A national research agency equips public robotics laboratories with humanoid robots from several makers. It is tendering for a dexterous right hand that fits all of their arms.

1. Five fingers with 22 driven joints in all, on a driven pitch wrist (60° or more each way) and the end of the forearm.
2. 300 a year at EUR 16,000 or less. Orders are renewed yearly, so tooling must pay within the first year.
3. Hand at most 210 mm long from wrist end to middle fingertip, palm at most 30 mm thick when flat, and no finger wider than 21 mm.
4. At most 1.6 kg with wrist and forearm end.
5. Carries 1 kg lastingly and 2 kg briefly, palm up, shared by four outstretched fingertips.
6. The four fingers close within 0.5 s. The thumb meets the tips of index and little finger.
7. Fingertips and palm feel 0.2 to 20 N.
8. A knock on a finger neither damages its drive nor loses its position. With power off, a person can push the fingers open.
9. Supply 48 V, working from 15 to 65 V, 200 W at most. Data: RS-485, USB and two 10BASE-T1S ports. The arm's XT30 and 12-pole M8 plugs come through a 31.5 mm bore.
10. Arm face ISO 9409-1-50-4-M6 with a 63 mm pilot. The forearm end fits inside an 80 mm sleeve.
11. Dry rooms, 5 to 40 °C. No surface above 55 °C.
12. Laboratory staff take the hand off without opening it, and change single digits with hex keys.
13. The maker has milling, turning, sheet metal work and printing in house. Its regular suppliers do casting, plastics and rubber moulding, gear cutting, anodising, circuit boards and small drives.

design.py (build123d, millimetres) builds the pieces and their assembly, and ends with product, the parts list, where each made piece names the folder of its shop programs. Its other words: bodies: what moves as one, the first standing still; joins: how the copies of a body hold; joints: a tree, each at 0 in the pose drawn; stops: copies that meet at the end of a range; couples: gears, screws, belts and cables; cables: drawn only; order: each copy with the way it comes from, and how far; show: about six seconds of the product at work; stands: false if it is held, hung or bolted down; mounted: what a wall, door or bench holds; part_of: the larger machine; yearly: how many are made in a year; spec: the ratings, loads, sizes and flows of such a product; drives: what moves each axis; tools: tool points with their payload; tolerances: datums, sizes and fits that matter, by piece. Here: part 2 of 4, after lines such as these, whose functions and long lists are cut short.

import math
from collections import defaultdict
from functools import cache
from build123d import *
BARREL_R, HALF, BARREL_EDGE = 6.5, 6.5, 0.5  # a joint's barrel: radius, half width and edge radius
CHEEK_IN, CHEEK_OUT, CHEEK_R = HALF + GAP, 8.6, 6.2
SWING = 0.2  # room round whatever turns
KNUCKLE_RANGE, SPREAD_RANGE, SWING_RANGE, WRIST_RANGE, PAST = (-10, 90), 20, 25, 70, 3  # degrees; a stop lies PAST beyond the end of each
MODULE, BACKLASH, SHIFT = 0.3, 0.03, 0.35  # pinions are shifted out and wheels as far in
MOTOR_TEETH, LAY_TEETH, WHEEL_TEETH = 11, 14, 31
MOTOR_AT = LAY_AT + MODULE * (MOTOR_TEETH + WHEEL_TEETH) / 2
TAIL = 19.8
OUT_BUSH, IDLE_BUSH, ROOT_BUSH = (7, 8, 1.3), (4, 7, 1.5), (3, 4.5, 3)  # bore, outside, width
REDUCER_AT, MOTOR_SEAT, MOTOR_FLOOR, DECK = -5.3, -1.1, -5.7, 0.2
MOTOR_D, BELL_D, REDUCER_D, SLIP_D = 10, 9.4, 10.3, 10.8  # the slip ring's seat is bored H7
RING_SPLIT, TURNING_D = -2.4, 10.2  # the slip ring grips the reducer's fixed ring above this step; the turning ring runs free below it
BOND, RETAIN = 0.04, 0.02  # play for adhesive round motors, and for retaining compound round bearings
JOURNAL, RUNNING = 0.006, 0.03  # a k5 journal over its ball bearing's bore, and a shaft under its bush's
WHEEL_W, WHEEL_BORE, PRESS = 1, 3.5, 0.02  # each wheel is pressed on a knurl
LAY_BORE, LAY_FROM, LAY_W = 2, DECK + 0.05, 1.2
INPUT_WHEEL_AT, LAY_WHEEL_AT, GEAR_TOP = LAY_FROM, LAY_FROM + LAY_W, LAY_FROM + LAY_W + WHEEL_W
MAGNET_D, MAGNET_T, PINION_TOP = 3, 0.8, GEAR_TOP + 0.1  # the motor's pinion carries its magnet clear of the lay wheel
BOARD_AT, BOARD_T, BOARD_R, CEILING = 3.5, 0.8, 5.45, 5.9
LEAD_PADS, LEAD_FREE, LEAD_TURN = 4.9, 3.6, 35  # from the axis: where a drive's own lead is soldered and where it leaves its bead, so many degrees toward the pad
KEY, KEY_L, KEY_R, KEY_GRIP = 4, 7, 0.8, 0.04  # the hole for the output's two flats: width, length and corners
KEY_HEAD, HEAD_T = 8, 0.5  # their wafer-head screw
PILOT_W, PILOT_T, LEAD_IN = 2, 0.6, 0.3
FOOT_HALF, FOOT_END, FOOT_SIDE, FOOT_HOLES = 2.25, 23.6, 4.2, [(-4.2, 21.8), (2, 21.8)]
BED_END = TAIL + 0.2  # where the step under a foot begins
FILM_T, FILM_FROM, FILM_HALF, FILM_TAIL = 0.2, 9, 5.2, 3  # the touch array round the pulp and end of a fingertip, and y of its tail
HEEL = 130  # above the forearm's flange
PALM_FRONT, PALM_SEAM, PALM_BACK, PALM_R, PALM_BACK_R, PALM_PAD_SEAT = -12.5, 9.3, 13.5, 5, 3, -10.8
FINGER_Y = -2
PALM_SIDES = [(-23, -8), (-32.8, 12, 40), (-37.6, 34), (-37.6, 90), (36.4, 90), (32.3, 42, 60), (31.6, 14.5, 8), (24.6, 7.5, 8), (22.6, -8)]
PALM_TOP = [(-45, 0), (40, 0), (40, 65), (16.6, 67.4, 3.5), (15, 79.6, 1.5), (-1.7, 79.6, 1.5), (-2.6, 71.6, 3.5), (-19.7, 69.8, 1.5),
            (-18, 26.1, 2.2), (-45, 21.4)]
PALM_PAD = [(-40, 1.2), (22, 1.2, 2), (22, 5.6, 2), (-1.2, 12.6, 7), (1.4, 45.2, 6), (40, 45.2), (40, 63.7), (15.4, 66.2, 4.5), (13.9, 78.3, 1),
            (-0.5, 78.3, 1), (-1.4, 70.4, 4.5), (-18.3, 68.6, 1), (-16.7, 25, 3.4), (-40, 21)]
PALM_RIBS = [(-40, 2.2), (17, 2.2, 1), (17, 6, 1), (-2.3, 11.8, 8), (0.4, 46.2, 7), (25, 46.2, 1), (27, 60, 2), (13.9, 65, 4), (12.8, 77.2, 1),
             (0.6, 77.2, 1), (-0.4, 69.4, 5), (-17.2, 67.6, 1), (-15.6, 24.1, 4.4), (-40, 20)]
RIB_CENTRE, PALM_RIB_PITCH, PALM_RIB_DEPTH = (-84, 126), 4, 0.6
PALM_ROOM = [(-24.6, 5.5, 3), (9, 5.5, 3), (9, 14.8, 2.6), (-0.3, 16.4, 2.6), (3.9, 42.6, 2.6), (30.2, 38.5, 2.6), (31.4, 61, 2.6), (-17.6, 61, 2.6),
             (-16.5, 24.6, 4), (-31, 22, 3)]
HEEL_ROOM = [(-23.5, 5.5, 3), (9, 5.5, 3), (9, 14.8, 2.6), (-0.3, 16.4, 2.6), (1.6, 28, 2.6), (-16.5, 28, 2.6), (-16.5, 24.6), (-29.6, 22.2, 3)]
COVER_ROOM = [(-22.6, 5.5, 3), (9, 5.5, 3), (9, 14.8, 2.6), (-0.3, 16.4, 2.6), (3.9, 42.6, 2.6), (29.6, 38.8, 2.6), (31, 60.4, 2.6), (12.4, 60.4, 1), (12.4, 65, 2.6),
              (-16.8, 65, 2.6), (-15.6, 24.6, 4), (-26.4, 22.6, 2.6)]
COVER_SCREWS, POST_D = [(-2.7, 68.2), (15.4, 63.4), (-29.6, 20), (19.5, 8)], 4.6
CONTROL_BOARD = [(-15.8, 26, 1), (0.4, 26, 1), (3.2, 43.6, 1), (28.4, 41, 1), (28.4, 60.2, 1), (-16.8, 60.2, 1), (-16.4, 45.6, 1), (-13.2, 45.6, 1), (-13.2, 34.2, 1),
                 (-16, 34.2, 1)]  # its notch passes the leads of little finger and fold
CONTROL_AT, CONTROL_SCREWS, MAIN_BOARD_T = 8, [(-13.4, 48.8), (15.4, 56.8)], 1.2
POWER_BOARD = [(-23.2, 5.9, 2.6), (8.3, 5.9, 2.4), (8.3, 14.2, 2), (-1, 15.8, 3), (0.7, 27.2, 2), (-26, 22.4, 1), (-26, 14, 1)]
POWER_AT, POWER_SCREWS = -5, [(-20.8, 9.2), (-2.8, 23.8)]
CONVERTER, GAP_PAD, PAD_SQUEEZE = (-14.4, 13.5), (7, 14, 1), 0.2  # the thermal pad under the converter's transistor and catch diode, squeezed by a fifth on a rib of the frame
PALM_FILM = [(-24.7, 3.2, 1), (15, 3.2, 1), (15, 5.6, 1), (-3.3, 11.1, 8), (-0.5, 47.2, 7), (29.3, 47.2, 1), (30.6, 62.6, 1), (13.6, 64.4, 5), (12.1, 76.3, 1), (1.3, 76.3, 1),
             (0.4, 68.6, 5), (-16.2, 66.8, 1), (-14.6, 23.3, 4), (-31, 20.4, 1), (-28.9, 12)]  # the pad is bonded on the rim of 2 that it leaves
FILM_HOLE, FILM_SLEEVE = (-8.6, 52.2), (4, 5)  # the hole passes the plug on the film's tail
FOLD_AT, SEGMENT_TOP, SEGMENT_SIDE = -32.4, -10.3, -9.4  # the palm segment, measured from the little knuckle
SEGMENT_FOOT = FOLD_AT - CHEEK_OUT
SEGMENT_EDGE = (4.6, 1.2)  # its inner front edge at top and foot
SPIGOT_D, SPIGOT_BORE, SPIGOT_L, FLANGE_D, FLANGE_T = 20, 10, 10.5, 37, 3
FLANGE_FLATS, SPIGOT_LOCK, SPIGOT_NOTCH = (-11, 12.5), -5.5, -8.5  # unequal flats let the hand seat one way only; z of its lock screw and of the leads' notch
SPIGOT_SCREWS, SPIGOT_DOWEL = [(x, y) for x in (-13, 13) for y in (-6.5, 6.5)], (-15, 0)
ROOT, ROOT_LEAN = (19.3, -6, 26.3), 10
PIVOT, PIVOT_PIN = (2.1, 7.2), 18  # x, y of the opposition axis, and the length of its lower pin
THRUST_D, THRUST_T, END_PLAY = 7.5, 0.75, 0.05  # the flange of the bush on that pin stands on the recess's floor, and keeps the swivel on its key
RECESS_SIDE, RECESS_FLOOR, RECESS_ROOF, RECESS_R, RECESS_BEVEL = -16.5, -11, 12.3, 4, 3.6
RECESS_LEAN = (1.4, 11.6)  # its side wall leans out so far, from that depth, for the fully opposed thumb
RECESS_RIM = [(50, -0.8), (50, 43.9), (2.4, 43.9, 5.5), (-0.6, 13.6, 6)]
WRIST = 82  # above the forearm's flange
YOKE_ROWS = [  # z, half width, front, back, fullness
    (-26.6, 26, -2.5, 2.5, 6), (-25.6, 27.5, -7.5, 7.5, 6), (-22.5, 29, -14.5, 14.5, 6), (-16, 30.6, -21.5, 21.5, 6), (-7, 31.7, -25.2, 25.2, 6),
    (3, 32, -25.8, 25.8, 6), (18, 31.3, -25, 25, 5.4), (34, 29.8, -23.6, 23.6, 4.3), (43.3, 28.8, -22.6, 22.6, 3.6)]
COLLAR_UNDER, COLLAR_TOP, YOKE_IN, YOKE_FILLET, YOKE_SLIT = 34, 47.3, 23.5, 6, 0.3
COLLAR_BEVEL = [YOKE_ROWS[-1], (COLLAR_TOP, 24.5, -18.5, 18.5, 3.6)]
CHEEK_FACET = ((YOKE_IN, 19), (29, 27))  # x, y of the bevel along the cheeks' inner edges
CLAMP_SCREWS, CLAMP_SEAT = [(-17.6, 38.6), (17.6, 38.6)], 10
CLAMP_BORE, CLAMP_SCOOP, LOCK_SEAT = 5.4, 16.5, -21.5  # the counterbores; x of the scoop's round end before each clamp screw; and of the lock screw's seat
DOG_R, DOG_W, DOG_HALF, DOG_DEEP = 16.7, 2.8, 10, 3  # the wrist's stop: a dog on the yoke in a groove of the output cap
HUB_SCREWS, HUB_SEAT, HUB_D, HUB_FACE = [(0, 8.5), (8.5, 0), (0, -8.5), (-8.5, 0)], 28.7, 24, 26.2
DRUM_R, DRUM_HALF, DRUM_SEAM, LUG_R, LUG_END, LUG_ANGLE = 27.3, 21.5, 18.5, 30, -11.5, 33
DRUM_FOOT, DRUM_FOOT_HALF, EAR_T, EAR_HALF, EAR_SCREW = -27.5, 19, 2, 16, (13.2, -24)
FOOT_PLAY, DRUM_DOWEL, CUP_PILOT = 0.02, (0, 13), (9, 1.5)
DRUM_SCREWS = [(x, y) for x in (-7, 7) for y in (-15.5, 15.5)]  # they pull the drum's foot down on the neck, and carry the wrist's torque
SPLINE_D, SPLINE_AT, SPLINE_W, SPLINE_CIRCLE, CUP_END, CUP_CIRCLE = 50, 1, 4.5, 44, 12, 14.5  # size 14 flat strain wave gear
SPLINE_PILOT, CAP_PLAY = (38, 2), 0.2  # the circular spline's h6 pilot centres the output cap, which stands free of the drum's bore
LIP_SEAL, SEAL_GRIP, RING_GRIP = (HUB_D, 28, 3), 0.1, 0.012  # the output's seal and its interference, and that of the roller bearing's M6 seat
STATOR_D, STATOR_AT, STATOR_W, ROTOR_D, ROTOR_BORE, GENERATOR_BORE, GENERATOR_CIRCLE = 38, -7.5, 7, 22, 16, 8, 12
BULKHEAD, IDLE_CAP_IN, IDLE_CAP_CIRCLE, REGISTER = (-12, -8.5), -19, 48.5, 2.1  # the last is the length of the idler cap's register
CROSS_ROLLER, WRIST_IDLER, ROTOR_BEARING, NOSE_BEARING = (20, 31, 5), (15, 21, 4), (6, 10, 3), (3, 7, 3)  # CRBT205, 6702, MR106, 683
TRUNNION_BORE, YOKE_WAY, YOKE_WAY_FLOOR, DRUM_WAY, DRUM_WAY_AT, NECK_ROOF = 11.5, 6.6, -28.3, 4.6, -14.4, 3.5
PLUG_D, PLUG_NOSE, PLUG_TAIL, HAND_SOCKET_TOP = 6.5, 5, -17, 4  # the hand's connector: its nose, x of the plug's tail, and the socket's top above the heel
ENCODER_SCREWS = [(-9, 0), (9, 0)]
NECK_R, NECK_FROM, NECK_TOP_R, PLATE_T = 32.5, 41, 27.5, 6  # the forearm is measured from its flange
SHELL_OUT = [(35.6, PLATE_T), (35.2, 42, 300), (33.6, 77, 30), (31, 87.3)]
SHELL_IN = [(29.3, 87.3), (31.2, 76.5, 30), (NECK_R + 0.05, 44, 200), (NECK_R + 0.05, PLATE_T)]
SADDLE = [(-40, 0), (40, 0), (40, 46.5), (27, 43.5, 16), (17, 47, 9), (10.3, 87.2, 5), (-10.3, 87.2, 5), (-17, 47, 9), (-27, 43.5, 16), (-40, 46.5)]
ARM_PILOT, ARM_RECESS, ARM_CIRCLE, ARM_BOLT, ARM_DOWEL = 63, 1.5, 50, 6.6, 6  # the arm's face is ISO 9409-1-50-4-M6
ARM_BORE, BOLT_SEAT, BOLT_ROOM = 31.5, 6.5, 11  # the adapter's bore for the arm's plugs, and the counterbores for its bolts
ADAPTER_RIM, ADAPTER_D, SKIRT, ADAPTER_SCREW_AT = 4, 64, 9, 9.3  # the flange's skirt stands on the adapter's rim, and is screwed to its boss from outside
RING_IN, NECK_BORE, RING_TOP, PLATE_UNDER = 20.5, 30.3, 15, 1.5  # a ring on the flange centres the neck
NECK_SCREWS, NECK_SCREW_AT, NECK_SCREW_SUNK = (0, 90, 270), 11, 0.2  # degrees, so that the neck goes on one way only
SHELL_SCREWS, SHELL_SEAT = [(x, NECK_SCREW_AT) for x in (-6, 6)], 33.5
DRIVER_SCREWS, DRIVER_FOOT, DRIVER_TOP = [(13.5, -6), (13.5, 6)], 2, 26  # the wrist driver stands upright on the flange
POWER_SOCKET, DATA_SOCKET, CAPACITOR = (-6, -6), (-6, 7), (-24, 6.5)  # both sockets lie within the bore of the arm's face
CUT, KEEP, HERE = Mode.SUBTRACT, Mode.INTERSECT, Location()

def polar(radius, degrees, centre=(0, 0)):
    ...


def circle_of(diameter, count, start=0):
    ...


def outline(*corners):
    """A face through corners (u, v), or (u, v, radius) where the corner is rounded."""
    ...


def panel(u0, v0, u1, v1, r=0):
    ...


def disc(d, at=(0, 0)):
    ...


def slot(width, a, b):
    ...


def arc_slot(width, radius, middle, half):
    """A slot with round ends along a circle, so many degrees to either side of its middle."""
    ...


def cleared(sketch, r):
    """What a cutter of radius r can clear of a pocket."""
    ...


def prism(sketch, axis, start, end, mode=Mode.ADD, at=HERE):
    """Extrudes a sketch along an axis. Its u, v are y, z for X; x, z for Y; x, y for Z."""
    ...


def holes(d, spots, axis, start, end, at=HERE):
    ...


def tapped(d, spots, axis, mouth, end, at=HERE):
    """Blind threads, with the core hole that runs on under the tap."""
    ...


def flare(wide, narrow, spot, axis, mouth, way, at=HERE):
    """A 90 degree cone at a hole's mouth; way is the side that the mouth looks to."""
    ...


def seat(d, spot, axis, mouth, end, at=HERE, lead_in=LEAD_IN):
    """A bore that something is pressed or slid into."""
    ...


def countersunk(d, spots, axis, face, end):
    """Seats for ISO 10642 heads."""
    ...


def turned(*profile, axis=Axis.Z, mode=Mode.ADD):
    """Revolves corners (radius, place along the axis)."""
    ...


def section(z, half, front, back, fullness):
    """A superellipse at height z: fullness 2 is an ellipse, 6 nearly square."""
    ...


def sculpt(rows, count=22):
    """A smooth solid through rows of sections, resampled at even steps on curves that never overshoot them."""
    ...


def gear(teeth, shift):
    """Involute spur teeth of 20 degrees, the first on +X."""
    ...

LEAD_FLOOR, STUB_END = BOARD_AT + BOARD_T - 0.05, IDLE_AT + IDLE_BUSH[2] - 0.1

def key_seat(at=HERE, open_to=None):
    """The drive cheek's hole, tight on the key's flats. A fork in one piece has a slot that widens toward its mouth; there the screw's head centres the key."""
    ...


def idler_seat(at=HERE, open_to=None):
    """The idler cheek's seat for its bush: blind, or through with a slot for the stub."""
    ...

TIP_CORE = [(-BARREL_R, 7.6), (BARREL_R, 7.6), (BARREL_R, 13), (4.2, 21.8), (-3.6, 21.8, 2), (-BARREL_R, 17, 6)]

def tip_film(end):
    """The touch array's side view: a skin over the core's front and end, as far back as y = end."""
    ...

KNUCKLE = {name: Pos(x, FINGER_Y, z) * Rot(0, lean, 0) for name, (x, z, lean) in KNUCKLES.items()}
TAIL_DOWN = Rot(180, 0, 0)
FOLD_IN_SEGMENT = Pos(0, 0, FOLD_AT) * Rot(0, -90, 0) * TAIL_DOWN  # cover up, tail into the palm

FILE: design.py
THUMB_ROOT = Pos(ROOT) * Rot(0, ROOT_LEAN, 0)
PALM_DRIVES = {  # the drive blocks that the palm frame holds
    **{name: KNUCKLE[name] * TAIL_DOWN for name in ("index", "middle", "ring")},
    "fold": KNUCKLE["little"] * FOLD_IN_SEGMENT,
    "opposition": THUMB_ROOT * Pos(*PIVOT, RECESS_ROOF + HALF) * Rot(0, -90, 0)}
PALM_FLOOR = FINGER_Y - FOOT_HALF
BED = FINGER_Y - BARREL_R - 0.05
ROOT_PLAN = Pos(0, -ROOT[1], 0) * THUMB_ROOT


def recess(lean=0):
    return outline((40, RECESS_FLOOR), (40, RECESS_ROOF), (RECESS_SIDE - lean, RECESS_ROOF, RECESS_R), (RECESS_SIDE - lean, RECESS_FLOOR, RECESS_R))


def backward(at):
    """+1 if a block's own Y points to the back of the hand, else -1."""
    return round((at * Pos(0, 1, 0)).position.Y - at.position.Y)


@cache
def palm_form():
    with BuildPart() as form:
        prism(outline(*PALM_SIDES), "Y", PALM_FRONT, PALM_BACK)
        sides = lambda face: [e for e in face.edges() if -7 < e.center().Z < 89]
        fillet(sides(form.faces().sort_by(Axis.Y)[0]), PALM_R)
        fillet(sides(form.faces().sort_by(Axis.Y)[-1]), PALM_BACK_R)
        prism(outline(*PALM_TOP), "Y", -14, 15, KEEP)
    return form.part


def rib_grooves(at=HERE):
    """Concentric valleys about a point beyond the little finger, sunk into the plane of the palm's face."""
    with BuildPart() as grooves:
        corners = []
        for k in range(18, 43):
            r = k * PALM_RIB_PITCH
            corners += [(r, 0.05), (r + 0.25 * PALM_RIB_PITCH, -PALM_RIB_DEPTH), (r + 0.85 * PALM_RIB_PITCH, 0.05)]
        revolve(Plane.XZ * outline(*corners, (corners[-1][0], 1), (corners[0][0], 1)), Axis.Z, 100)
    return at * Pos(RIB_CENTRE[0], PALM_FRONT, RIB_CENTRE[1]) * Rot(90, 0, 0) * Rot(0, 0, -100) * grooves.part


@cache
def palm_pad_form():
    with BuildPart() as valleys:
        add(rib_grooves())
        prism(outline(*PALM_RIBS), "Y", -15, 0, KEEP)
    with BuildPart() as form:
        add(palm_form())
        prism(outline(*PALM_PAD), "Y", -14, PALM_PAD_SEAT, KEEP)
        add(valleys.part, mode=CUT)
    return form.part


@cache
def palm_pad_core():
    with BuildPart() as core:
        prism(outline(*PALM_FILM), "Y", PALM_PAD_SEAT - FILM_T, PALM_PAD_SEAT + 1)
    return core.part


def make_palm_pad():
    with BuildPart() as pad:
        add(palm_pad_form())
        add(palm_pad_core(), mode=CUT)
    return pad.part


FINGER_BED = panel(-HALF - 1, 14, HALF + 1, BED_END, 1.6) + panel(-HALF - 0.05, -1, HALF + 0.05, 18)
# The opposition drive lies snug in a cradle, in line with the thumb's lower pivot; the corners are relieved
SNUG = 0.03
OPPOSITION_BED = (panel(-HALF - SNUG, -BARREL_R - SNUG, HALF + SNUG, TAIL + SNUG) + panel(0, -2.8, STUB_END + 0.5, 2.8, 1.6) + panel(-HALF - 1.2, TAIL - 7, 0, TAIL - 1.6)
                  + [disc(d, (side * x, z)) for side in (-1, 1) for d, x, z in ((3.2, HALF - 0.4, 1.6 - BARREL_R), (3.4, HALF - 0.5, TAIL - 1.6))])
CRADLE = Pos(ROOT[0], ROOT[2]) * Rot(0, 0, -ROOT_LEAN) * panel(PIVOT[0] - TAIL + 4, RECESS_ROOF - 2, 30, 50)
CRADLE_TOP = ROOT[1] + PIVOT[1] + 1
BESIDE_RIB = [panel(CONVERTER[0] + side * GAP_PAD[0] / 2, 0, side * 40, 40) for side in (-1, 1)]  # the rib between them carries the thermal pad
RIB_TOP = POWER_AT - GAP_PAD[2] + PAD_SQUEEZE


def make_palm_frame():
    with BuildPart() as frame:
        add(palm_form())
        prism(panel(-50, -1, 50, 90), "Y", PALM_SEAM, 15, CUT)
        prism(outline(*PALM_PAD), "Y", -14, PALM_PAD_SEAT, CUT)
        # Rooms for the boards, with posts for them and for the cover
        upper, lower = outline(*PALM_ROOM), outline(*HEEL_ROOM)
        for room, spots, r, floor, top in (
                (upper, [], 1.7, CONTROL_AT, PALM_BACK), (upper, CONTROL_SCREWS, 1.7, CRADLE_TOP, CONTROL_AT), (upper - CRADLE, CONTROL_SCREWS, 1.7, PALM_FLOOR, CRADLE_TOP),
                (lower, [], 2.7, POWER_AT, PALM_FLOOR), (lower, POWER_SCREWS, 2.7, RIB_TOP, POWER_AT), *((lower & side, POWER_SCREWS, 2.7, BED, RIB_TOP) for side in BESIDE_RIB)):
            prism(cleared(room - [disc(POST_D, spot) for spot in COVER_SCREWS + spots], r), "Y", floor, top, CUT)
        prism(panel(7, FOLD_AT + HALF - 1, 14.4, -22.4, 1.6), "Y", 1.5, 20, CUT, KNUCKLE["little"])  # the little finger's leads come in over the fold drive
        tapped(2, CONTROL_SCREWS, "Y", CONTROL_AT, CONTROL_AT - 5.4)
        holes(2, POWER_SCREWS, "Y", POWER_AT, PALM_PAD_SEAT)
        tapped(2, COVER_SCREWS, "Y", PALM_SEAM, PALM_SEAM - 4.6)
        # Beds for the drive blocks, each with a step under its foot
        at = PALM_DRIVES["opposition"]
        prism(panel(-HALF - 3.5, TAIL - 3, HALF + 0.4, FOOT_END + 1.2, 1.6), "Y", -FOOT_HALF, PALM_FLOOR - 1 - at.position.Y, at=at)
        for name, at in PALM_DRIVES.items():
            way = backward(at)
            side = HALF + (SNUG if name == "opposition" else 0.5)
            prism(panel(-side, TAIL - 3, side, FOOT_END + {"index": 1.6, "middle": 8, "opposition": 1.7}.get(name, 0.6), 1.6), "Y", -way * FOOT_HALF, way * 20, CUT, at)
            prism(OPPOSITION_BED if name == "opposition" else FINGER_BED, "Y", -way * (BARREL_R + 0.05), way * 20, CUT, at)
            if name == "opposition":
                tapped(2, FOOT_HOLES, "Y", -way * FOOT_HALF, -way * (FOOT_HALF + 4.4), at)
            else:
                holes(2, FOOT_HOLES, "Y", -way * FOOT_HALF, -way * 15, at)
        # The thumb's recess and its bevelled rim
        prism(recess(), "Y", -14, 15, CUT, ROOT_PLAN)
        sunk = lambda depth: Pos(0, PALM_FRONT + depth, 0) * Plane.XZ.location
        loft([sunk(-0.01) * outline(*RECESS_RIM), ROOT_PLAN * sunk(RECESS_BEVEL) * recess(RECESS_LEAN[0]), ROOT_PLAN * sunk(RECESS_LEAN[1]) * recess()], ruled=True, mode=CUT)
        # The heel: threads and dowel for the spigot, the leads' bore, and the thumb's lower pivot
        tapped(3, [s for s in SPIGOT_SCREWS if s[0] > 0], "Z", 0, 6)
        holes(3, [s for s in SPIGOT_SCREWS if s[0] < 0], "Z", 0, 5.5)
        holes(2, [SPIGOT_DOWEL], "Z", 0, 3.6)
        holes(1.8, [SPIGOT_DOWEL], "Z", 3.6, 4.2)
        holes(SPIGOT_BORE + 3, [(0, 0)], "Z", 0, 5.5)
        holes(ROOT_BUSH[0], [PIVOT], "Z", -30, RECESS_FLOOR, THUMB_ROOT)
        holes(FILM_SLEEVE[1], [FILM_HOLE], "Y", PALM_PAD_SEAT, PALM_FLOOR)  # the touch array's tail
    return frame.part


def make_back_cover():
    with BuildPart() as tongues:
        for name in ("index", "middle", "ring", "fold"):
            at = PALM_DRIVES[name]
            inner, outer = {"index": (15, 8), "middle": (13.2, 8), "ring": (12.4, 8), "fold": (9.8, 5)}[name]
            prism(panel(-HALF + 0.1, outer, HALF - 0.1, inner), "Y", backward(at) * (BARREL_R + 0.2), backward(at) * (PALM_SEAM - FINGER_Y), at=at)
        prism(outline(*PALM_TOP), "Y", 0, 15, KEEP)
    with BuildPart() as cover:
        add(palm_form())
        prism(panel(-50, -1, 50, 90), "Y", PALM_SEAM, 15, KEEP)
        prism(outline(*COVER_ROOM), "Y", PALM_SEAM, PALM_BACK - 1, CUT)
        # The thumb's root swings through a window, and its leads in a hollow above
        low, high = -BARREL_R - 0.4, BARREL_R + 0.4
        prism(outline((RECESS_SIDE, low, 1.6), (40, low), (40, high), (0, high, 1.6), (0, RECESS_ROOF, 1.6), (RECESS_SIDE, RECESS_ROOF, RECESS_R)), "Y", 0, 15, CUT, ROOT_PLAN)
        prism(outline((-11, 4), (9.6, 4), (7, 19, 1.6), (-11, 19, 1.6)), "Y", PALM_SEAM, PALM_BACK - 1, CUT, ROOT_PLAN)
        add(tongues.part)
        holes(2.2, COVER_SCREWS, "Y", PALM_SEAM, PALM_BACK)
        holes(4, COVER_SCREWS, "Y", PALM_BACK - 2, PALM_BACK)
    return cover.part


SEGMENT_FRONT, SEGMENT_BACK, SEGMENT_SEAT = PALM_FRONT - FINGER_Y, PALM_BACK - FINGER_Y, PALM_PAD_SEAT - FINGER_Y
SEGMENT_PAD = outline((-12, SEGMENT_FOOT + 1), (SEGMENT_EDGE[1] - 1.6, SEGMENT_FOOT + 1, 1.6), (SEGMENT_EDGE[0] - 1.6, SEGMENT_TOP - 1, 1.6), (-12, SEGMENT_TOP - 1))


@cache
def segment_form():
    def plan(z, edge):
        return Pos(0, 0, z) * outline((SEGMENT_SIDE, SEGMENT_FRONT, 3.5), (edge, SEGMENT_FRONT, 0.6), (edge + 4.6, -3.6, 3), (edge + 4.6, SEGMENT_BACK, 1.5),
                                      (SEGMENT_SIDE, SEGMENT_BACK, 3))
    with BuildPart() as form:
        loft([plan(SEGMENT_FOOT, SEGMENT_EDGE[1]), plan(SEGMENT_TOP, SEGMENT_EDGE[0])], ruled=True)
    return form.part


def make_palm_segment():
    with BuildPart() as segment:
        add(segment_form())
        prism(SEGMENT_PAD, "Y", -12, SEGMENT_SEAT, CUT)
        # The fork round the fold drive, eased at the front in two steps for its 35 degrees
        r = BARREL_R + SWING
        steps = [(-r, -r), (-2.2, -r), (-2.2, -r - 1), (-0.8, -r - 1), (-0.8, -12), (20, -12), (20, r), (-r, r)]
        prism(outline(*steps), "Z", FOLD_AT - CHEEK_IN, FOLD_AT + CHEEK_IN, CUT)
        key_seat(FOLD_IN_SEGMENT, 1)
        idler_seat(FOLD_IN_SEGMENT, 1)
        # The little knuckle's bed; its screws go in from behind
        top = FOLD_AT + CHEEK_OUT
        prism(outline((-BARREL_R - 0.05, 0), (BARREL_R + 0.05, 0), (BARREL_R + 0.05, top, 1.6), (-FOOT_HALF, top), (-FOOT_HALF, -BED_END), (-BARREL_R - 0.05, -BED_END)),
              "X", -HALF - 0.05, 12, CUT)
        holes(IDLE_BUSH[1] + 2 * LEAD_IN, [(0, 0)], "Z", top, -TAIL)
        prism(panel(-4, top, 0, -TAIL + 2), "X", FOOT_SIDE + 0.2, 12, CUT)  # room for the finger's leads as the palm folds
        holes(2, FOOT_HOLES, "Y", FOOT_HALF, 12, TAIL_DOWN)
        holes(3.9, FOOT_HOLES, "Y", -FOOT_HALF, -SEGMENT_BACK, TAIL_DOWN)
    return segment.part


@cache
def segment_pad_form():
    with BuildPart() as valleys:
        for k in range(6):
            z = SEGMENT_FOOT + 6.5 + PALM_RIB_PITCH * k
            prism(outline((SEGMENT_FRONT - 0.05, -1.5), (SEGMENT_FRONT + PALM_RIB_DEPTH, 0.5), (SEGMENT_FRONT - 0.05, 1.4), (-12, 0)), "X", -11, 9, at=Pos(-2, 0, z) * Rot(0, -28, 0))
        prism(outline((-11, SEGMENT_FOOT), (SEGMENT_EDGE[1] - 2.5, SEGMENT_FOOT), (SEGMENT_EDGE[0] - 2.5, SEGMENT_TOP), (-11, SEGMENT_TOP)), "Y", -13, 0, KEEP)
    with BuildPart() as form:
        add(segment_form())
        prism(SEGMENT_PAD, "Y", -12, SEGMENT_SEAT, KEEP)
        add(valleys.part, mode=CUT)
    return form.part


def make_segment_pad():
    with BuildPart() as pad:
        add(segment_pad_form())
    return pad.part


SPIGOT_PROFILE = [(SPIGOT_BORE / 2, 2), (6.08, 2), (6.48, 1.6), (6.48, 0), (FLANGE_D / 2, 0), (FLANGE_D / 2, -FLANGE_T), (SPIGOT_D / 2, -FLANGE_T),
                  (SPIGOT_D / 2, 0.5 - FLANGE_T - SPIGOT_L), (SPIGOT_D / 2 - 0.5, -FLANGE_T - SPIGOT_L), (SPIGOT_BORE / 2, -FLANGE_T - SPIGOT_L)]


def make_wrist_spigot():  # the hand's mount: 20 h7 with a 10 bore, four M3 and one dowel
    with BuildPart() as spigot:
        turned(*SPIGOT_PROFILE)
        prism(panel(-20, FLANGE_FLATS[0], 20, FLANGE_FLATS[1]), "Z", -20, 5, KEEP)
        countersunk(3, SPIGOT_SCREWS, "Z", -FLANGE_T, 0)
        prism(slot(2.02, polar(0.3, 0, SPIGOT_DOWEL), polar(0.3, 180, SPIGOT_DOWEL)), "Z", -FLANGE_T, 0, CUT)  # the pilot centres, the dowel only clocks
        prism(slot(YOKE_WAY + 0.6, (0, 0), (-SPIGOT_D, 0)), "Z", -20, SPIGOT_NOTCH, CUT)  # it drops over the wrist's plug
        holes(2.5, [(0, SPIGOT_LOCK)], "X", -SPIGOT_D / 2, 0)
    return spigot.part


# ---------------------------------------------------------------- Gears and boards
HUB_R = (WHEEL_BORE + PRESS) / 2
LAY_HUB = [(HUB_R, LAY_W), (HUB_R, LAY_W + WHEEL_W - 0.15), (HUB_R - 0.15, LAY_W + WHEEL_W)]


def make_spur_wheel():  # cut from bar that is sold hardened and tempered, 30 HRC
    with BuildPart() as wheel:
        prism(gear(WHEEL_TEETH, -SHIFT), "Z", 0, WHEEL_W)
        holes(WHEEL_BORE, [(0, 0)], "Z", 0, WHEEL_W)
    return wheel.part


def make_lay_pinion():
    with BuildPart() as pinion:
        prism(gear(LAY_TEETH, SHIFT), "Z", 0, LAY_W)
        turned((0, LAY_W), *LAY_HUB, (0, LAY_W + WHEEL_W))
        holes(LAY_BORE, [(0, 0)], "Z", 0, LAY_W + WHEEL_W)
    return pinion.part


def make_joint_board():
    with BuildPart() as board:
        prism(slot(2 * BOARD_R, (0, 0), (MOTOR_AT, 0)), "Z", 0, BOARD_T)
    return board.part


def from_behind(spots):
    """The palm's boards face the back of the hand."""
    return [(-x, *rest) for x, *rest in spots]


def palm_board(corners, screws):
    with BuildPart() as board:
        prism(outline(*from_behind(corners)), "Z", 0, MAIN_BOARD_T)
        holes(2.2, from_behind(screws), "Z", 0, MAIN_BOARD_T)
    return board.part


def make_controller_board():
    return palm_board(CONTROL_BOARD, CONTROL_SCREWS)


def make_power_board():
    return palm_board(POWER_BOARD, POWER_SCREWS)


# ---------------------------------------------------------------- Wrist and forearm
SPLINE_SCREWS, CUP_SCREWS, IDLE_CAP_SCREWS = circle_of(SPLINE_CIRCLE, 6, 0), circle_of(CUP_CIRCLE, 8, 22.5), circle_of(IDLE_CAP_CIRCLE, 4, 45)
EAR_SCREWS = [(side * EAR_SCREW[0], EAR_SCREW[1]) for side in (-1, 1)]
SPLINE_FACE, SPLINE_BORE, CAP_SEAT = SPLINE_AT + SPLINE_W, SPLINE_D + 0.01, 19.5
GENERATOR_SCREWS, GENERATOR_FACE = circle_of(GENERATOR_CIRCLE, 4), SPLINE_AT + 3
IDLE_ROOM_D, MOTOR_WAY, MOTOR_HOLE, MOTOR_LEAD = 43, (4, -13), 4, 1.5
SPIGOT_TOP, LOCK_AT, YOKE_WAY_TOP = (HEEL - WRIST + z for z in (-FLANGE_T, SPIGOT_LOCK, SPIGOT_NOTCH))


def drum_way(width):
    """The leads' way from the forearm into the drum."""
    return slot(width, (DRUM_WAY_AT, -3), (DRUM_WAY_AT, 3))


@cache
def yoke():
    with BuildPart() as fork:
        add(sculpt(YOKE_ROWS))
        add(Solid.make_loft([section(*row) for row in COLLAR_BEVEL], ruled=True))
        stations = [(x, side * y) for side in (-1, 1) for x, y in CHEEK_FACET[::side]]
        loft([Pos(0, y, 0) * Plane.XZ.location * panel(-x, -40, x, COLLAR_UNDER, YOKE_FILLET) for x, y in stations], ruled=True, mode=CUT)
        holes(SPIGOT_D, [(0, 0)], "Z", COLLAR_UNDER, COLLAR_TOP)
        prism(panel(-FLANGE_D / 2 - 0.5, FLANGE_FLATS[0] - 0.05, FLANGE_D / 2 + 0.5, FLANGE_FLATS[1] + 0.05, 3), "Z", SPIGOT_TOP, COLLAR_TOP, CUT)
    return fork.part


def make_drive_yoke():
    with BuildPart() as half:
        add(yoke())
        prism(panel(-40, -40, 40, 60), "X", YOKE_SLIT / 2, 40, KEEP)
        seat(HUB_D + 0.02, (0, 0), "X", YOKE_IN, HUB_FACE)
        holes(4.5, HUB_SCREWS, "X", HUB_FACE, HUB_SEAT)
        holes(8, HUB_SCREWS, "X", HUB_SEAT, 40)
        holes(2.9, CLAMP_SCREWS, "X", 0, CLAMP_SEAT)
        holes(CLAMP_BORE, CLAMP_SCREWS, "X", CLAMP_SEAT, 40)
        for y, z in CLAMP_SCREWS:
            prism(slot(CLAMP_BORE, (CLAMP_SCOOP, z), (40, z)), "Y", y, 2 * y, CUT)
        prism(arc_slot(DOG_W, DOG_R, -90, DOG_HALF), "X", DRUM_HALF - DOG_DEEP + 0.3, YOKE_IN)
    return half.part


def make_idler_yoke():
    bore, _, width = WRIST_IDLER
    with BuildPart() as half:
        add(yoke())
        prism(panel(-40, -40, 40, 60), "X", -40, -YOKE_SLIT / 2, KEEP)
        turned((0, -YOKE_IN), (bore / 2 + 1, -YOKE_IN), (bore / 2 + 1, IDLE_CAP_IN - width - 0.1), (bore / 2, IDLE_CAP_IN - width - 0.1), (bore / 2, IDLE_CAP_IN - 0.4),
               (bore / 2 - 0.4, IDLE_CAP_IN), (0, IDLE_CAP_IN), axis=Axis.X)
        # The leads run from the collar down a groove in the cheek and in through the trunnion
        prism(disc(TRUNNION_BORE) + slot(YOKE_WAY, (0, 0), (0, YOKE_WAY_TOP - YOKE_WAY / 2)), "X", YOKE_WAY_FLOOR, 0, CUT)
        tapped(2.5, CLAMP_SCREWS, "X", -YOKE_SLIT / 2, -7)
        holes(2.7, [(0, LOCK_AT)], "X", LOCK_SEAT, 0)
        holes(5, [(0, LOCK_AT)], "X", -40, LOCK_SEAT)
    return half.part

def make_drum():
    with BuildPart() as drum:
        side = disc(2 * DRUM_R) + panel(-DRUM_FOOT_HALF, DRUM_FOOT, DRUM_FOOT_HALF, -15, 0.5)
        prism(side.face().fillet_2d(3.2, [v for v in side.vertices() if abs(v.X) > DRUM_FOOT_HALF - 0.1 and -22 < v.Y < -15]), "X", IDLE_CAP_IN, DRUM_SEAM)
        wedge = outline(polar(DRUM_R - 1, 83 - LUG_ANGLE), polar(LUG_R + 4, 98 - LUG_ANGLE), (0, 45), polar(LUG_R + 4, 82 + LUG_ANGLE), polar(DRUM_R - 1, 97 + LUG_ANGLE))
        prism(disc(2 * LUG_R) & wedge, "X", IDLE_CAP_IN, LUG_END)
        holes(STATOR_D - 2, [(0, 0)], "X", BULKHEAD[1], STATOR_AT)
        holes(ROTOR_BEARING[1] - 1.2, [(0, 0)], "X", *BULKHEAD)
        for d, mouth, end in ((SPLINE_BORE, DRUM_SEAM, SPLINE_AT), (STATOR_D + BOND, SPLINE_AT, STATOR_AT), (IDLE_ROOM_D, IDLE_CAP_IN, BULKHEAD[0]),
                              (ROTOR_BEARING[1] + RETAIN, BULKHEAD[1], BULKHEAD[1] - ROTOR_BEARING[2])):
            seat(d, (0, 0), "X", mouth, end)
        holes(MOTOR_HOLE, [MOTOR_WAY], "X", *BULKHEAD)
        holes(2, ENCODER_SCREWS, "X", *BULKHEAD)
        tapped(3, SPLINE_SCREWS, "X", SPLINE_AT, SPLINE_AT - 7.6)
        tapped(2, IDLE_CAP_SCREWS, "X", IDLE_CAP_IN, IDLE_CAP_IN + 5)
        prism(drum_way(DRUM_WAY), "Z", DRUM_FOOT, -18, CUT)
        tapped(3, DRUM_SCREWS, "Z", DRUM_FOOT, DRUM_FOOT + 5.3)
        holes(3 + RETAIN, [DRUM_DOWEL], "Z", DRUM_FOOT, DRUM_FOOT + 3.6)
        holes(2.8, [DRUM_DOWEL], "Z", DRUM_FOOT + 3.6, DRUM_FOOT + 4.2)
        for side in (-1, 1):
            tapped(2.5, EAR_SCREWS, "Y", side * DRUM_FOOT_HALF, side * (DRUM_FOOT_HALF - 5))
    return drum.part


IDLER_SEAT, NOSE_SEAT = ((outside + RETAIN) / 2 for _, outside, _ in (WRIST_IDLER, NOSE_BEARING))
ROLLER_SEAT, GENERATOR_SEAT = (CROSS_ROLLER[1] - RING_GRIP) / 2, (GENERATOR_BORE - JOURNAL) / 2
SEAL_SEAT, SEAL_AT, CAP_R, CAP_BORE = LIP_SEAL[1] / 2, DRUM_HALF - LIP_SEAL[2], (SPLINE_D - CAP_PLAY) / 2, 13.4
PILOT_SEAT, PILOT_FLOOR = (SPLINE_PILOT[0] + JOURNAL) / 2, SPLINE_FACE + SPLINE_PILOT[1] + 0.3
CAP_OUTSIDE = [(DRUM_R - 0.5, DRUM_HALF), (DRUM_R, DRUM_HALF - 0.5), (DRUM_R, DRUM_SEAM + 0.1), (CAP_R, DRUM_SEAM + 0.1), (CAP_R, SPLINE_FACE + 0.5), (CAP_R - 0.5, SPLINE_FACE)]
# The seats of the spline's pilot and of the roller bearing are bored in one chucking, so that nothing else stands between the two splines' centres
CAP_SEATS = [(PILOT_SEAT + LEAD_IN, SPLINE_FACE), (PILOT_SEAT, SPLINE_FACE + LEAD_IN), (PILOT_SEAT, PILOT_FLOOR), (18.3, PILOT_FLOOR), (18.3, CUP_END), (ROLLER_SEAT + LEAD_IN, CUP_END),
             (ROLLER_SEAT, CUP_END + LEAD_IN), (ROLLER_SEAT, CUP_END + CROSS_ROLLER[2]), (CAP_BORE, CUP_END + CROSS_ROLLER[2])]
SEAL_ROOM = [(SEAL_SEAT + LEAD_IN, DRUM_HALF), (SEAL_SEAT, DRUM_HALF - LEAD_IN), (SEAL_SEAT, SEAL_AT), (CAP_BORE, SEAL_AT)]
OUTPUT_CAP = [*CAP_OUTSIDE, *CAP_SEATS, *SEAL_ROOM[::-1]]
REGISTER_R, REGISTER_END, IDLER_SHOULDER = IDLE_ROOM_D / 2 - 0.005, IDLE_CAP_IN + REGISTER, WRIST_IDLER[1] / 2 - 0.8
IDLER_HOLLOW = [(REGISTER_R - 1.8, REGISTER_END), (REGISTER_R - 3.3, IDLE_CAP_IN + 0.6), (IDLER_SHOULDER, IDLE_CAP_IN + 0.6)]  # room for the leads as they twist
IDLER_CAP = [IDLER_HOLLOW[0], (REGISTER_R - LEAD_IN, REGISTER_END), (REGISTER_R, REGISTER_END - LEAD_IN), (REGISTER_R, IDLE_CAP_IN),
             (DRUM_R, IDLE_CAP_IN), (DRUM_R, 0.5 - DRUM_HALF), (DRUM_R - 0.5, -DRUM_HALF), (14, -DRUM_HALF), (13, IDLE_CAP_IN - WRIST_IDLER[2] - 0.1),
             (IDLER_SEAT, IDLE_CAP_IN - WRIST_IDLER[2] - 0.1), (IDLER_SEAT, IDLE_CAP_IN - 0.1), (IDLER_SHOULDER, IDLE_CAP_IN - 0.1), *IDLER_HOLLOW[:0:-1]]
ROLLER_JOURNAL, REAR_JOURNAL, NOSE_JOURNAL = ((bore + JOURNAL) / 2 for bore, _, _ in (CROSS_ROLLER, ROTOR_BEARING, NOSE_BEARING))
PILOT_R, PILOT_END = (CUP_PILOT[0] - JOURNAL) / 2, CUP_END - CUP_PILOT[1]  # an h6 pilot centres the flexspline on the hub
NOSE_FLOOR = CUP_END + NOSE_BEARING[2] + 0.2  # the nose bearing finds its own place along the axis
OUTPUT_HUB = [(0, HUB_FACE), (HUB_D / 2 - 0.5, HUB_FACE), (HUB_D / 2, HUB_FACE - 0.5), (HUB_D / 2, CUP_END + CROSS_ROLLER[2] + 0.5), (11.8, CUP_END + CROSS_ROLLER[2] + 0.3),
              (11.8, CUP_END + CROSS_ROLLER[2]), (ROLLER_JOURNAL, CUP_END + CROSS_ROLLER[2]), (ROLLER_JOURNAL, CUP_END + 0.4), (ROLLER_JOURNAL - 0.4, CUP_END),
              (PILOT_R, CUP_END), (PILOT_R, PILOT_END + LEAD_IN), (PILOT_R - LEAD_IN, PILOT_END), (NOSE_SEAT, PILOT_END), (NOSE_SEAT, NOSE_FLOOR), (2.8, NOSE_FLOOR), (2.8, CUP_END + 4), (0, CUP_END + 4)]
ROTOR_SHAFT = [(0, BULKHEAD[0] - 0.2), (REAR_JOURNAL - 0.3, BULKHEAD[0] - 0.2), (REAR_JOURNAL, BULKHEAD[0] + 0.1), (REAR_JOURNAL, BULKHEAD[1]), (3.6, BULKHEAD[1]),
               (3.6, STATOR_AT - 0.7), (ROTOR_BORE / 2 + 1, STATOR_AT - 0.7), (ROTOR_BORE / 2 + 1, STATOR_AT), (ROTOR_BORE / 2 - BOND / 2, STATOR_AT),
               (ROTOR_BORE / 2 - BOND / 2, SPLINE_AT), (GENERATOR_SEAT, SPLINE_AT), (GENERATOR_SEAT, GENERATOR_FACE - 0.3), (GENERATOR_SEAT - 0.3, GENERATOR_FACE), (2, GENERATOR_FACE),
               (2, CUP_END), (NOSE_JOURNAL, CUP_END), (NOSE_JOURNAL, CUP_END + 2.7), (NOSE_JOURNAL - 0.3, CUP_END + 3), (0, CUP_END + 3)]


def make_output_cap():
    with BuildPart() as cap:
        turned(*OUTPUT_CAP, axis=Axis.X)
        holes(3.4, SPLINE_SCREWS, "X", SPLINE_FACE, CAP_SEAT)
        holes(6, SPLINE_SCREWS, "X", CAP_SEAT, DRUM_HALF)
        room = 0.3  # round the dog
        prism(arc_slot(DOG_W + 2 * room, DOG_R, -90, DOG_HALF + WRIST_RANGE + PAST - math.degrees(room / DOG_R)), "X", DRUM_HALF - DOG_DEEP, DRUM_HALF, CUT)
    return cap.part


def make_idler_cap():
    with BuildPart() as cap:
        turned(*IDLER_CAP, axis=Axis.X)
        countersunk(2, IDLE_CAP_SCREWS, "X", -DRUM_HALF, IDLE_CAP_IN)
    return cap.part


def make_output_hub():
    with BuildPart() as hub:
        turned(*OUTPUT_HUB, axis=Axis.X)
        tapped(4, HUB_SCREWS, "X", HUB_FACE, HUB_SEAT - 9.1)
        tapped(2.5, CUP_SCREWS, "X", CUP_END, CUP_END + 4.8)
    return hub.part


def make_rotor_shaft():
    with BuildPart() as shaft:
        turned(*ROTOR_SHAFT, axis=Axis.X)
        tapped(2, GENERATOR_SCREWS, "X", SPLINE_AT, SPLINE_AT - 3.8)
    return shaft.part


NECK_TOP = WRIST + DRUM_FOOT
EAR_R, EAR_IN = EAR_HALF - EAR_SCREW[0], DRUM_FOOT_HALF + FOOT_PLAY
EAR_TOP = WRIST + EAR_SCREW[1] + EAR_R
NECK_PROFILE = [(NECK_BORE, PLATE_T), (NECK_R, PLATE_T), (NECK_R, NECK_FROM + 2, 12), (NECK_TOP_R, NECK_TOP), (NECK_TOP_R, EAR_TOP), (0, EAR_TOP), (0, NECK_TOP - NECK_ROOF),
                (24.5, NECK_TOP - NECK_ROOF), (NECK_BORE, NECK_FROM - 1)]
RADIAL = [Rot(0, 0, degrees) for degrees in NECK_SCREWS]


def make_forearm_neck():
    with BuildPart() as neck:
        turned(*NECK_PROFILE)
        with BuildPart(mode=Mode.PRIVATE) as room:
            prism(disc(70), "Z", NECK_TOP, EAR_TOP + 1)
            for side in (-1, 1):
                prism(panel(-EAR_HALF, NECK_TOP - 5, EAR_HALF, EAR_TOP, EAR_R), "Y", side * EAR_IN, side * (EAR_IN + EAR_T), CUT)
        add(room.part, mode=CUT)
        holes(2.7, [(x, z + WRIST) for x, z in EAR_SCREWS], "Y", -30, 30)
        prism(drum_way(6.5), "Z", NECK_TOP - 4, NECK_TOP, CUT)
        holes(3, [DRUM_DOWEL], "Z", NECK_TOP - NECK_ROOF, NECK_TOP)
        holes(3.4, DRUM_SCREWS, "Z", NECK_TOP - NECK_ROOF, NECK_TOP)
        holes(3.4, SHELL_SCREWS, "Y", -40, 40)
        for at in RADIAL:
            holes(3.4, [(0, NECK_SCREW_AT)], "X", 0, NECK_R, at)
            flare(2.24 * 3 + 2 * NECK_SCREW_SUNK, 3.4, (0, NECK_SCREW_AT), "X", NECK_R, 1, at)
    return neck.part


def make_forearm_shell():
    with BuildPart() as shell:
        turned(*SHELL_OUT, *SHELL_IN)
        prism(outline(*SADDLE), "Y", -40, -0.1, KEEP)
        holes(3.4, SHELL_SCREWS, "Y", -40, 0)
        holes(6, SHELL_SCREWS, "Y", -40, -SHELL_SEAT)
    return shell.part


DATA_THREAD, POWER_WINDOW = 10, (10.8, 5.8, 1)  # for the M8 socket's M10 x 0.75 thread and the XT30 socket
RING_OUT, SKIRT_END, SKIRT_IN, RIM_R = NECK_BORE - 0.02, PLATE_UNDER - SKIRT, ADAPTER_D / 2, SHELL_OUT[0][0]
FLANGE_HEIGHT = ADAPTER_RIM - SKIRT_END  # above the arm's face
FLANGE_PROFILE = [(0, PLATE_UNDER), (SKIRT_IN, PLATE_UNDER), (SKIRT_IN, SKIRT_END + LEAD_IN), (SKIRT_IN + LEAD_IN, SKIRT_END), (RIM_R, SKIRT_END), (RIM_R, PLATE_T),
                  (RING_OUT, PLATE_T), (RING_OUT, RING_TOP - 0.8), (RING_OUT - 0.8, RING_TOP), (RING_IN, RING_TOP), (RING_IN, PLATE_T), (0, PLATE_T)]
BOSS_R, BOSS_TOP, ARM_BOLTS = SKIRT_IN - 0.02, ADAPTER_RIM + SKIRT - 0.2, circle_of(ARM_CIRCLE, 4, 45)
ADAPTER_PROFILE = [(ARM_BORE / 2, ARM_RECESS), (ARM_PILOT / 2, ARM_RECESS), (ARM_PILOT / 2, LEAD_IN), (ARM_PILOT / 2 + LEAD_IN, 0), (RIM_R, 0), (RIM_R, ADAPTER_RIM),
                   (BOSS_R, ADAPTER_RIM), (BOSS_R, BOSS_TOP - 0.5), (BOSS_R - 0.5, BOSS_TOP), (ARM_BORE / 2, BOSS_TOP)]


def make_forearm_flange():
    wide, high, corner = POWER_WINDOW
    spot = (0, ADAPTER_SCREW_AT - FLANGE_HEIGHT)
    with BuildPart() as flange:
        turned(*FLANGE_PROFILE)
        holes(2.5, DRIVER_SCREWS, "Z", PLATE_UNDER, PLATE_T)
        holes(DATA_THREAD, [DATA_SOCKET], "Z", PLATE_UNDER, PLATE_T)
        prism(panel(-wide / 2, -high / 2, wide / 2, high / 2, corner), "Z", PLATE_UNDER, PLATE_T, CUT, Pos(POWER_SOCKET))
        for at in RADIAL:
            tapped(3, [(0, NECK_SCREW_AT)], "X", RING_OUT, NECK_R - 9, at)
            holes(4.4, [spot], "X", 0, RIM_R, at)
            flare(2.24 * 4 + 2 * NECK_SCREW_SUNK, 4.4, spot, "X", RIM_R, 1, at)
        for side in (-1, 1):
            tapped(3, SHELL_SCREWS, "Y", side * RING_OUT, side * (SHELL_SEAT - 9))
    return flange.part


def make_arm_adapter():  # ISO 9409-1-50-4-M6 with a 63 H7 pilot and a 6 H7 dowel hole; it is bolted to the arm alone, and stays there when the forearm comes off
    with BuildPart() as adapter:
        turned(*ADAPTER_PROFILE)
        holes(ARM_BOLT, ARM_BOLTS, "Z", 0, BOLT_SEAT)
        holes(BOLT_ROOM, ARM_BOLTS, "Z", BOLT_SEAT, BOSS_TOP)
        holes(ARM_DOWEL, [(-ARM_CIRCLE / 2, 0)], "Z", 0, BOSS_TOP)
        for at in RADIAL:
            tapped(4, [(0, ADAPTER_SCREW_AT)], "X", BOSS_R, RIM_R - 11.4, at)
    return adapter.part


# ---------------------------------------------------------------- Bought parts, drawn simply
def revolved(*profile, axis=Axis.Z):
    with BuildPart() as part:
        turned(*profile, axis=axis)
    return part.part


def tube(bore, outside, start, end, axis=Axis.Z):
    return revolved((bore / 2, start), (outside / 2, start), (outside / 2, end), (bore / 2, end), axis=axis)


def make_pin(d, length):
    return revolved((0, 0), (0.4 * d, 0), (d / 2, 0.1 * d), (d / 2, length - 0.1 * d), (0.4 * d, length), (0, length))


def make_bush(bore, outside, width, tight=0):
    inner, outer, edge = bore / 2, (outside + tight) / 2, 0.1
    return revolved((inner + edge, 0), (outer - edge, 0), (outer, edge), (outer, width), (inner + edge, width), (inner, width - edge), (inner, edge))


def make_pivot_bush():
    inner, outer, width = (ROOT_BUSH[0] + RUNNING) / 2, (ROOT_BUSH[1] + 2 * PRESS) / 2, ROOT_BUSH[2]
    return revolved((inner + 0.2, 0), (THRUST_D / 2, 0), (THRUST_D / 2, THRUST_T), (outer, THRUST_T), (outer, width - 0.3), (outer - 0.2, width), (inner, width), (inner, 0.2))


def make_inner_ring(bore, outside, width):
    return tube(bore, bore + 0.325 * (outside - bore), 0, width)


def make_outer_ring(bore, outside, width):
    """With its balls and shields, which stand back from the faces."""
    race, rim = (bore + 0.325 * (outside - bore)) / 2 + 0.01, outside / 2 - 0.1625 * (outside - bore)
    return revolved((race, 0.1), (rim, 0.1), (rim, 0), (outside / 2, 0), (outside / 2, width), (rim, width), (rim, width - 0.1), (race, width - 0.1))


def make_screw(d, length, head, height, socket, sunk=False):
    """The head bears at z = 0; a countersunk one ends there."""
    with BuildPart() as screw:
        top = 0 if sunk else height
        crown = [(d / 2, -height), (head / 2, 0)] if sunk else [(d / 2, 0), (head / 2, 0), (head / 2, 0.7 * height), (head / 2 - 0.3 * height, height)]
        turned((0, -length), (0.38 * d, -length), (d / 2, 0.12 * d - length), *crown, (0, top))
        prism(outline(*circle_of(socket / math.cos(math.pi / 6), 6)), "Z", top - 0.55 * d, top, CUT)
    return screw.part


MOTOR_FACE = DECK - 0.1


STATOR_R, STATOR_FROM, STATOR_TO, BELL_FROM = 4, -4.5, -1.5, MOTOR_FLOOR + 0.2  # the motor's stator is 8 x 3, inside its turning bell


def make_motor_case():
    r = MOTOR_D / 2
    return revolved((0.78, STATOR_FROM - 0.4), (3.4, STATOR_FROM - 0.4), (3.4, STATOR_FROM), (STATOR_R, STATOR_FROM), (STATOR_R, STATOR_TO), (3.4, STATOR_TO), (3.4, MOTOR_SEAT),
                    (r, MOTOR_SEAT), (r, MOTOR_FACE), (0.78, MOTOR_FACE))


def make_motor_rotor():
    r, floor = BELL_D / 2, BELL_FROM + 0.4
    with BuildPart() as rotor:
        turned((0, BELL_FROM), (r - 0.2, BELL_FROM), (r, BELL_FROM + 0.2), (r, STATOR_TO + 0.2), (STATOR_R + 0.1, STATOR_TO + 0.2), (STATOR_R + 0.1, floor), (0.75, floor),
               (0.75, LAY_WHEEL_AT), (0, LAY_WHEEL_AT))
        prism(gear(MOTOR_TEETH, SHIFT), "Z", LAY_WHEEL_AT - 0.05, PINION_TOP)
    return rotor.part


SLIP_TOP = MOTOR_FACE - 0.3


def make_reducer_ring():
    """The fixed ring; its lip stops on the slip ring."""
    r = REDUCER_D / 2
    return revolved((r - 0.1, RING_SPLIT), (r, RING_SPLIT + 0.2), (r, SLIP_TOP), (r + 0.2, SLIP_TOP), (r + 0.2, MOTOR_FACE), (HUB_R + 0.04, MOTOR_FACE), (HUB_R + 0.04, MOTOR_FACE - 0.4),
                    (4.4, MOTOR_FACE - 0.4), (4.4, RING_SPLIT))


def make_reducer_sun():
    """With its planets."""
    r, low = HUB_R, RING_SPLIT - 1.9
    return revolved((2.05, low), (4.25, low), (4.25, MOTOR_FACE - 0.45), (r, MOTOR_FACE - 0.45), (r, INPUT_WHEEL_AT + WHEEL_W), (0.65, INPUT_WHEEL_AT + WHEEL_W),
                    (0.65, RING_SPLIT), (2.05, RING_SPLIT))


KEY_END = HEAD_T + 0.05 - CHEEK_OUT


def make_reducer_carrier():
    """The output: turning ring, journal and key, and a pin through the sun for the joint's magnet."""
    r, flats, floor = (OUT_BUSH[0] - RUNNING) / 2, (KEY + KEY_GRIP) / 2, RING_SPLIT - 1.95
    with BuildPart() as carrier:
        turned((0, -CHEEK_IN), (r, -CHEEK_IN), (r, REDUCER_AT + 0.05), (TURNING_D / 2, REDUCER_AT + 0.05), (TURNING_D / 2, RING_SPLIT - 0.05), (4.3, RING_SPLIT - 0.05), (4.3, floor), (1.9, floor),
               (1.9, RING_SPLIT - 0.05), (0.6, RING_SPLIT - 0.05), (0.6, LAY_WHEEL_AT - 0.15), (MAGNET_D / 2, LAY_WHEEL_AT - 0.15), (MAGNET_D / 2, LAY_WHEEL_AT), (0, LAY_WHEEL_AT))
        prism(disc(2 * r - 0.05) & panel(-KEY_L / 2, -flats, KEY_L / 2, flats, KEY_R), "Z", KEY_END, -CHEEK_IN)
        holes(2, [(0, 0)], "Z", KEY_END, KEY_END + 4.5)
    return carrier.part


STUD_TOP, STUD_HEAD = GEAR_TOP + 0.05 - DECK, 0.3


def make_lay_stud():
    r = LAY_BORE / 2 - 0.015
    with BuildPart() as stud:
        turned((0, -2.5), (0.6, -2.5), (0.8, -2.3), (0.8, 0), (r, 0), (r, STUD_TOP), (1.4, STUD_TOP), (1.4, STUD_TOP + STUD_HEAD), (0, STUD_TOP + STUD_HEAD))
        prism(outline(*circle_of(1.04, 6)), "Z", STUD_TOP - 0.6, STUD_TOP + STUD_HEAD, CUT)
    return stud.part


def make_film(*corners):
    with BuildPart() as film:
        prism(outline(*corners), "Y", -FILM_T, 0)
    return film.part


def make_tip_film():
    with BuildPart() as film:
        prism(tip_film(FILM_TAIL + 0.7) - outline(*TIP_CORE), "X", -FILM_HALF, FILM_HALF)
    return film.part


def make_lead_relief():
    """A bead of silicone that holds a lead where it leaves its pads."""
    with BuildPart() as bead:
        prism(panel(LEAD_FREE, -1.7, LEAD_PADS + 0.7, 1.7, 0.6), "Z", 0, 1.4)
    return bead.part


def make_sleeve(bore, hole, length):
    return tube(bore, hole - BOND, 0, length)


def make_drum_sleeve():
    with BuildPart() as sleeve:
        prism(drum_way(DRUM_WAY - BOND) - drum_way(DRUM_WAY - 1), "Z", DRUM_FOOT - NECK_ROOF, 1.2 - IDLE_ROOM_D / 2)
    return sleeve.part


def make_lip_seal():
    lip, r = (LIP_SEAL[0] - 2 * SEAL_GRIP) / 2, SEAL_SEAT + SEAL_GRIP / 2
    return revolved((r - 0.6, SEAL_AT), (r - 0.2, SEAL_AT), (r, SEAL_AT + 0.4), (r, DRUM_HALF), (lip + 0.5, DRUM_HALF), (lip + 0.5, DRUM_HALF - 0.8), (lip, SEAL_AT + 0.9),
                    (lip + 0.4, SEAL_AT + 0.4), (lip + 1, DRUM_HALF - 0.8), (r - 0.6, DRUM_HALF - 0.8), axis=Axis.X)


def make_wrist_plug():
    """Its body lies in the yoke's groove; its nose stands up on the spigot's axis, with a lead-in."""
    r, middle = PLUG_D / 2, YOKE_WAY_TOP - YOKE_WAY / 2
    with BuildPart() as plug:
        prism(disc(PLUG_D, (0, middle)) + panel(-r, COLLAR_UNDER - 1, r, middle), "X", PLUG_TAIL, r)
        prism(panel(PLUG_TAIL, -r, r, r), "Z", COLLAR_UNDER, YOKE_WAY_TOP, KEEP)
        turned((0, middle), (r - 0.05, middle), (r - 0.05, YOKE_WAY_TOP + PLUG_NOSE - 0.6), (r - 0.65, YOKE_WAY_TOP + PLUG_NOSE), (0, YOKE_WAY_TOP + PLUG_NOSE))
    return plug.part


def make_hand_socket():
    r, outside, floor = PLUG_D / 2, (SPIGOT_BORE - BOND) / 2, SPIGOT_NOTCH + PLUG_NOSE + 0.3
    return revolved((r + 0.6, SPIGOT_NOTCH), (outside, SPIGOT_NOTCH), (outside, SPIGOT_PROFILE[0][1]), (outside + 1, SPIGOT_PROFILE[0][1]), (outside + 1, HAND_SOCKET_TOP),
                    (0, HAND_SOCKET_TOP), (0, floor), (r, floor), (r, SPIGOT_NOTCH + 0.6))


def make_lead_clamp():
    with BuildPart() as strip:
        prism(panel(-YOKE_WAY / 2 - 0.1, 12, YOKE_WAY / 2 + 0.1, 24), "X", -YOKE_IN - 1.5, -YOKE_IN)
    return strip.part


def make_thermal_pad():
    wide, long, thick = GAP_PAD
    with BuildPart() as pad:
        prism(panel(-wide / 2, -long / 2, wide / 2, long / 2), "Y", 0, thick)
    return pad.part


def make_circular_spline():
    with BuildPart() as spline:
        r, end = SPLINE_PILOT[0] / 2, SPLINE_FACE + SPLINE_PILOT[1]
        turned((17.75, SPLINE_AT), (SPLINE_D / 2, SPLINE_AT), (SPLINE_D / 2, SPLINE_FACE), (r, SPLINE_FACE), (r, end), (18.1, end), (18.1, SPLINE_FACE), (17.75, SPLINE_FACE), axis=Axis.X)
        holes(3.4, SPLINE_SCREWS, "X", SPLINE_AT, SPLINE_FACE)
    return spline.part


def make_flexspline():
    with BuildPart() as cup:
        turned((17.2, SPLINE_AT + 0.2), (17.7, SPLINE_AT + 0.2), (17.7, CUP_END - 0.5), (10, CUP_END - 0.5), (10, CUP_END), (CUP_PILOT[0] / 2, CUP_END), (CUP_PILOT[0] / 2, CUP_END - 2),
               (10, CUP_END - 2), (10, CUP_END - 0.9), (17.2, CUP_END - 0.9), axis=Axis.X)
        holes(2.9, CUP_SCREWS, "X", CUP_END - 2, CUP_END)
    return cup.part


def make_wave_generator():
    with BuildPart() as generator:
        turned((GENERATOR_BORE / 2, SPLINE_AT), (17.15, SPLINE_AT), (17.15, SPLINE_FACE), (10.5, SPLINE_FACE), (10.5, GENERATOR_FACE), (GENERATOR_BORE / 2, GENERATOR_FACE), axis=Axis.X)
        holes(2.2, GENERATOR_SCREWS, "X", SPLINE_AT, GENERATOR_FACE)
    return generator.part


def make_wrist_encoder():
    """One sensor faces the magnet on the rotor shaft, and one on a post the ring on the yoke's trunnion."""
    with BuildPart() as encoder:
        prism(panel(-11.5, -5, 11.5, 9.5, 2), "X", BULKHEAD[0] - 2.6, BULKHEAD[0] - 1.8)
        prism(panel(-1.5, 5.5, 1.5, 8.5), "X", IDLE_CAP_IN + 1.6, BULKHEAD[0] - 2.6)
        for spot in ENCODER_SCREWS:
            prism(disc(4, spot), "X", BULKHEAD[0] - 1.8, BULKHEAD[0])
        holes(2.2, ENCODER_SCREWS, "X", BULKHEAD[0] - 2.6, BULKHEAD[0])
    return encoder.part


def make_wrist_driver():
    with BuildPart() as driver:
        prism(panel(2, -10, 17, 10, 2), "Z", 0, DRIVER_FOOT)
        prism(panel(2, -15, 10, 15, 1), "Z", 0, DRIVER_TOP)
        holes(2.7, DRIVER_SCREWS, "Z", 0, DRIVER_FOOT)
    return driver.part


def make_power_socket():
    with BuildPart() as socket:
        prism(panel(-5.2, -2.7, 5.2, 2.7, 1), "Z", PLATE_UNDER, PLATE_T + 7)
        prism(panel(-6.5, -4, 6.5, 4, 1), "Z", PLATE_T, PLATE_T + 1.5)
        prism(panel(-4.4, -1.9, 4.4, 1.9, 1), "Z", PLATE_UNDER, PLATE_UNDER + 5, CUT)
        for x in (-2.5, 2.5):
            prism(disc(2, (x, 0)), "Z", PLATE_UNDER + 0.5, PLATE_UNDER + 5)
    return socket.part


def make_data_socket():
    return revolved((4, PLATE_UNDER), (5, PLATE_UNDER), (5, PLATE_T), (6.5, PLATE_T), (6.5, PLATE_T + 2), (5, PLATE_T + 2), (5, PLATE_T + 8), (0, PLATE_T + 8),
                    (0, PLATE_UNDER + 6), (4, PLATE_UNDER + 6))


def make_pivot_pin():
    """Tapped at its outer end, for a screw by which it is pulled out by hand."""
    with BuildPart() as pin:
        add(make_pin(ROOT_BUSH[0], PIVOT_PIN))
        holes(2, [(0, 0)], "Z", 0, 4)
    return pin.part
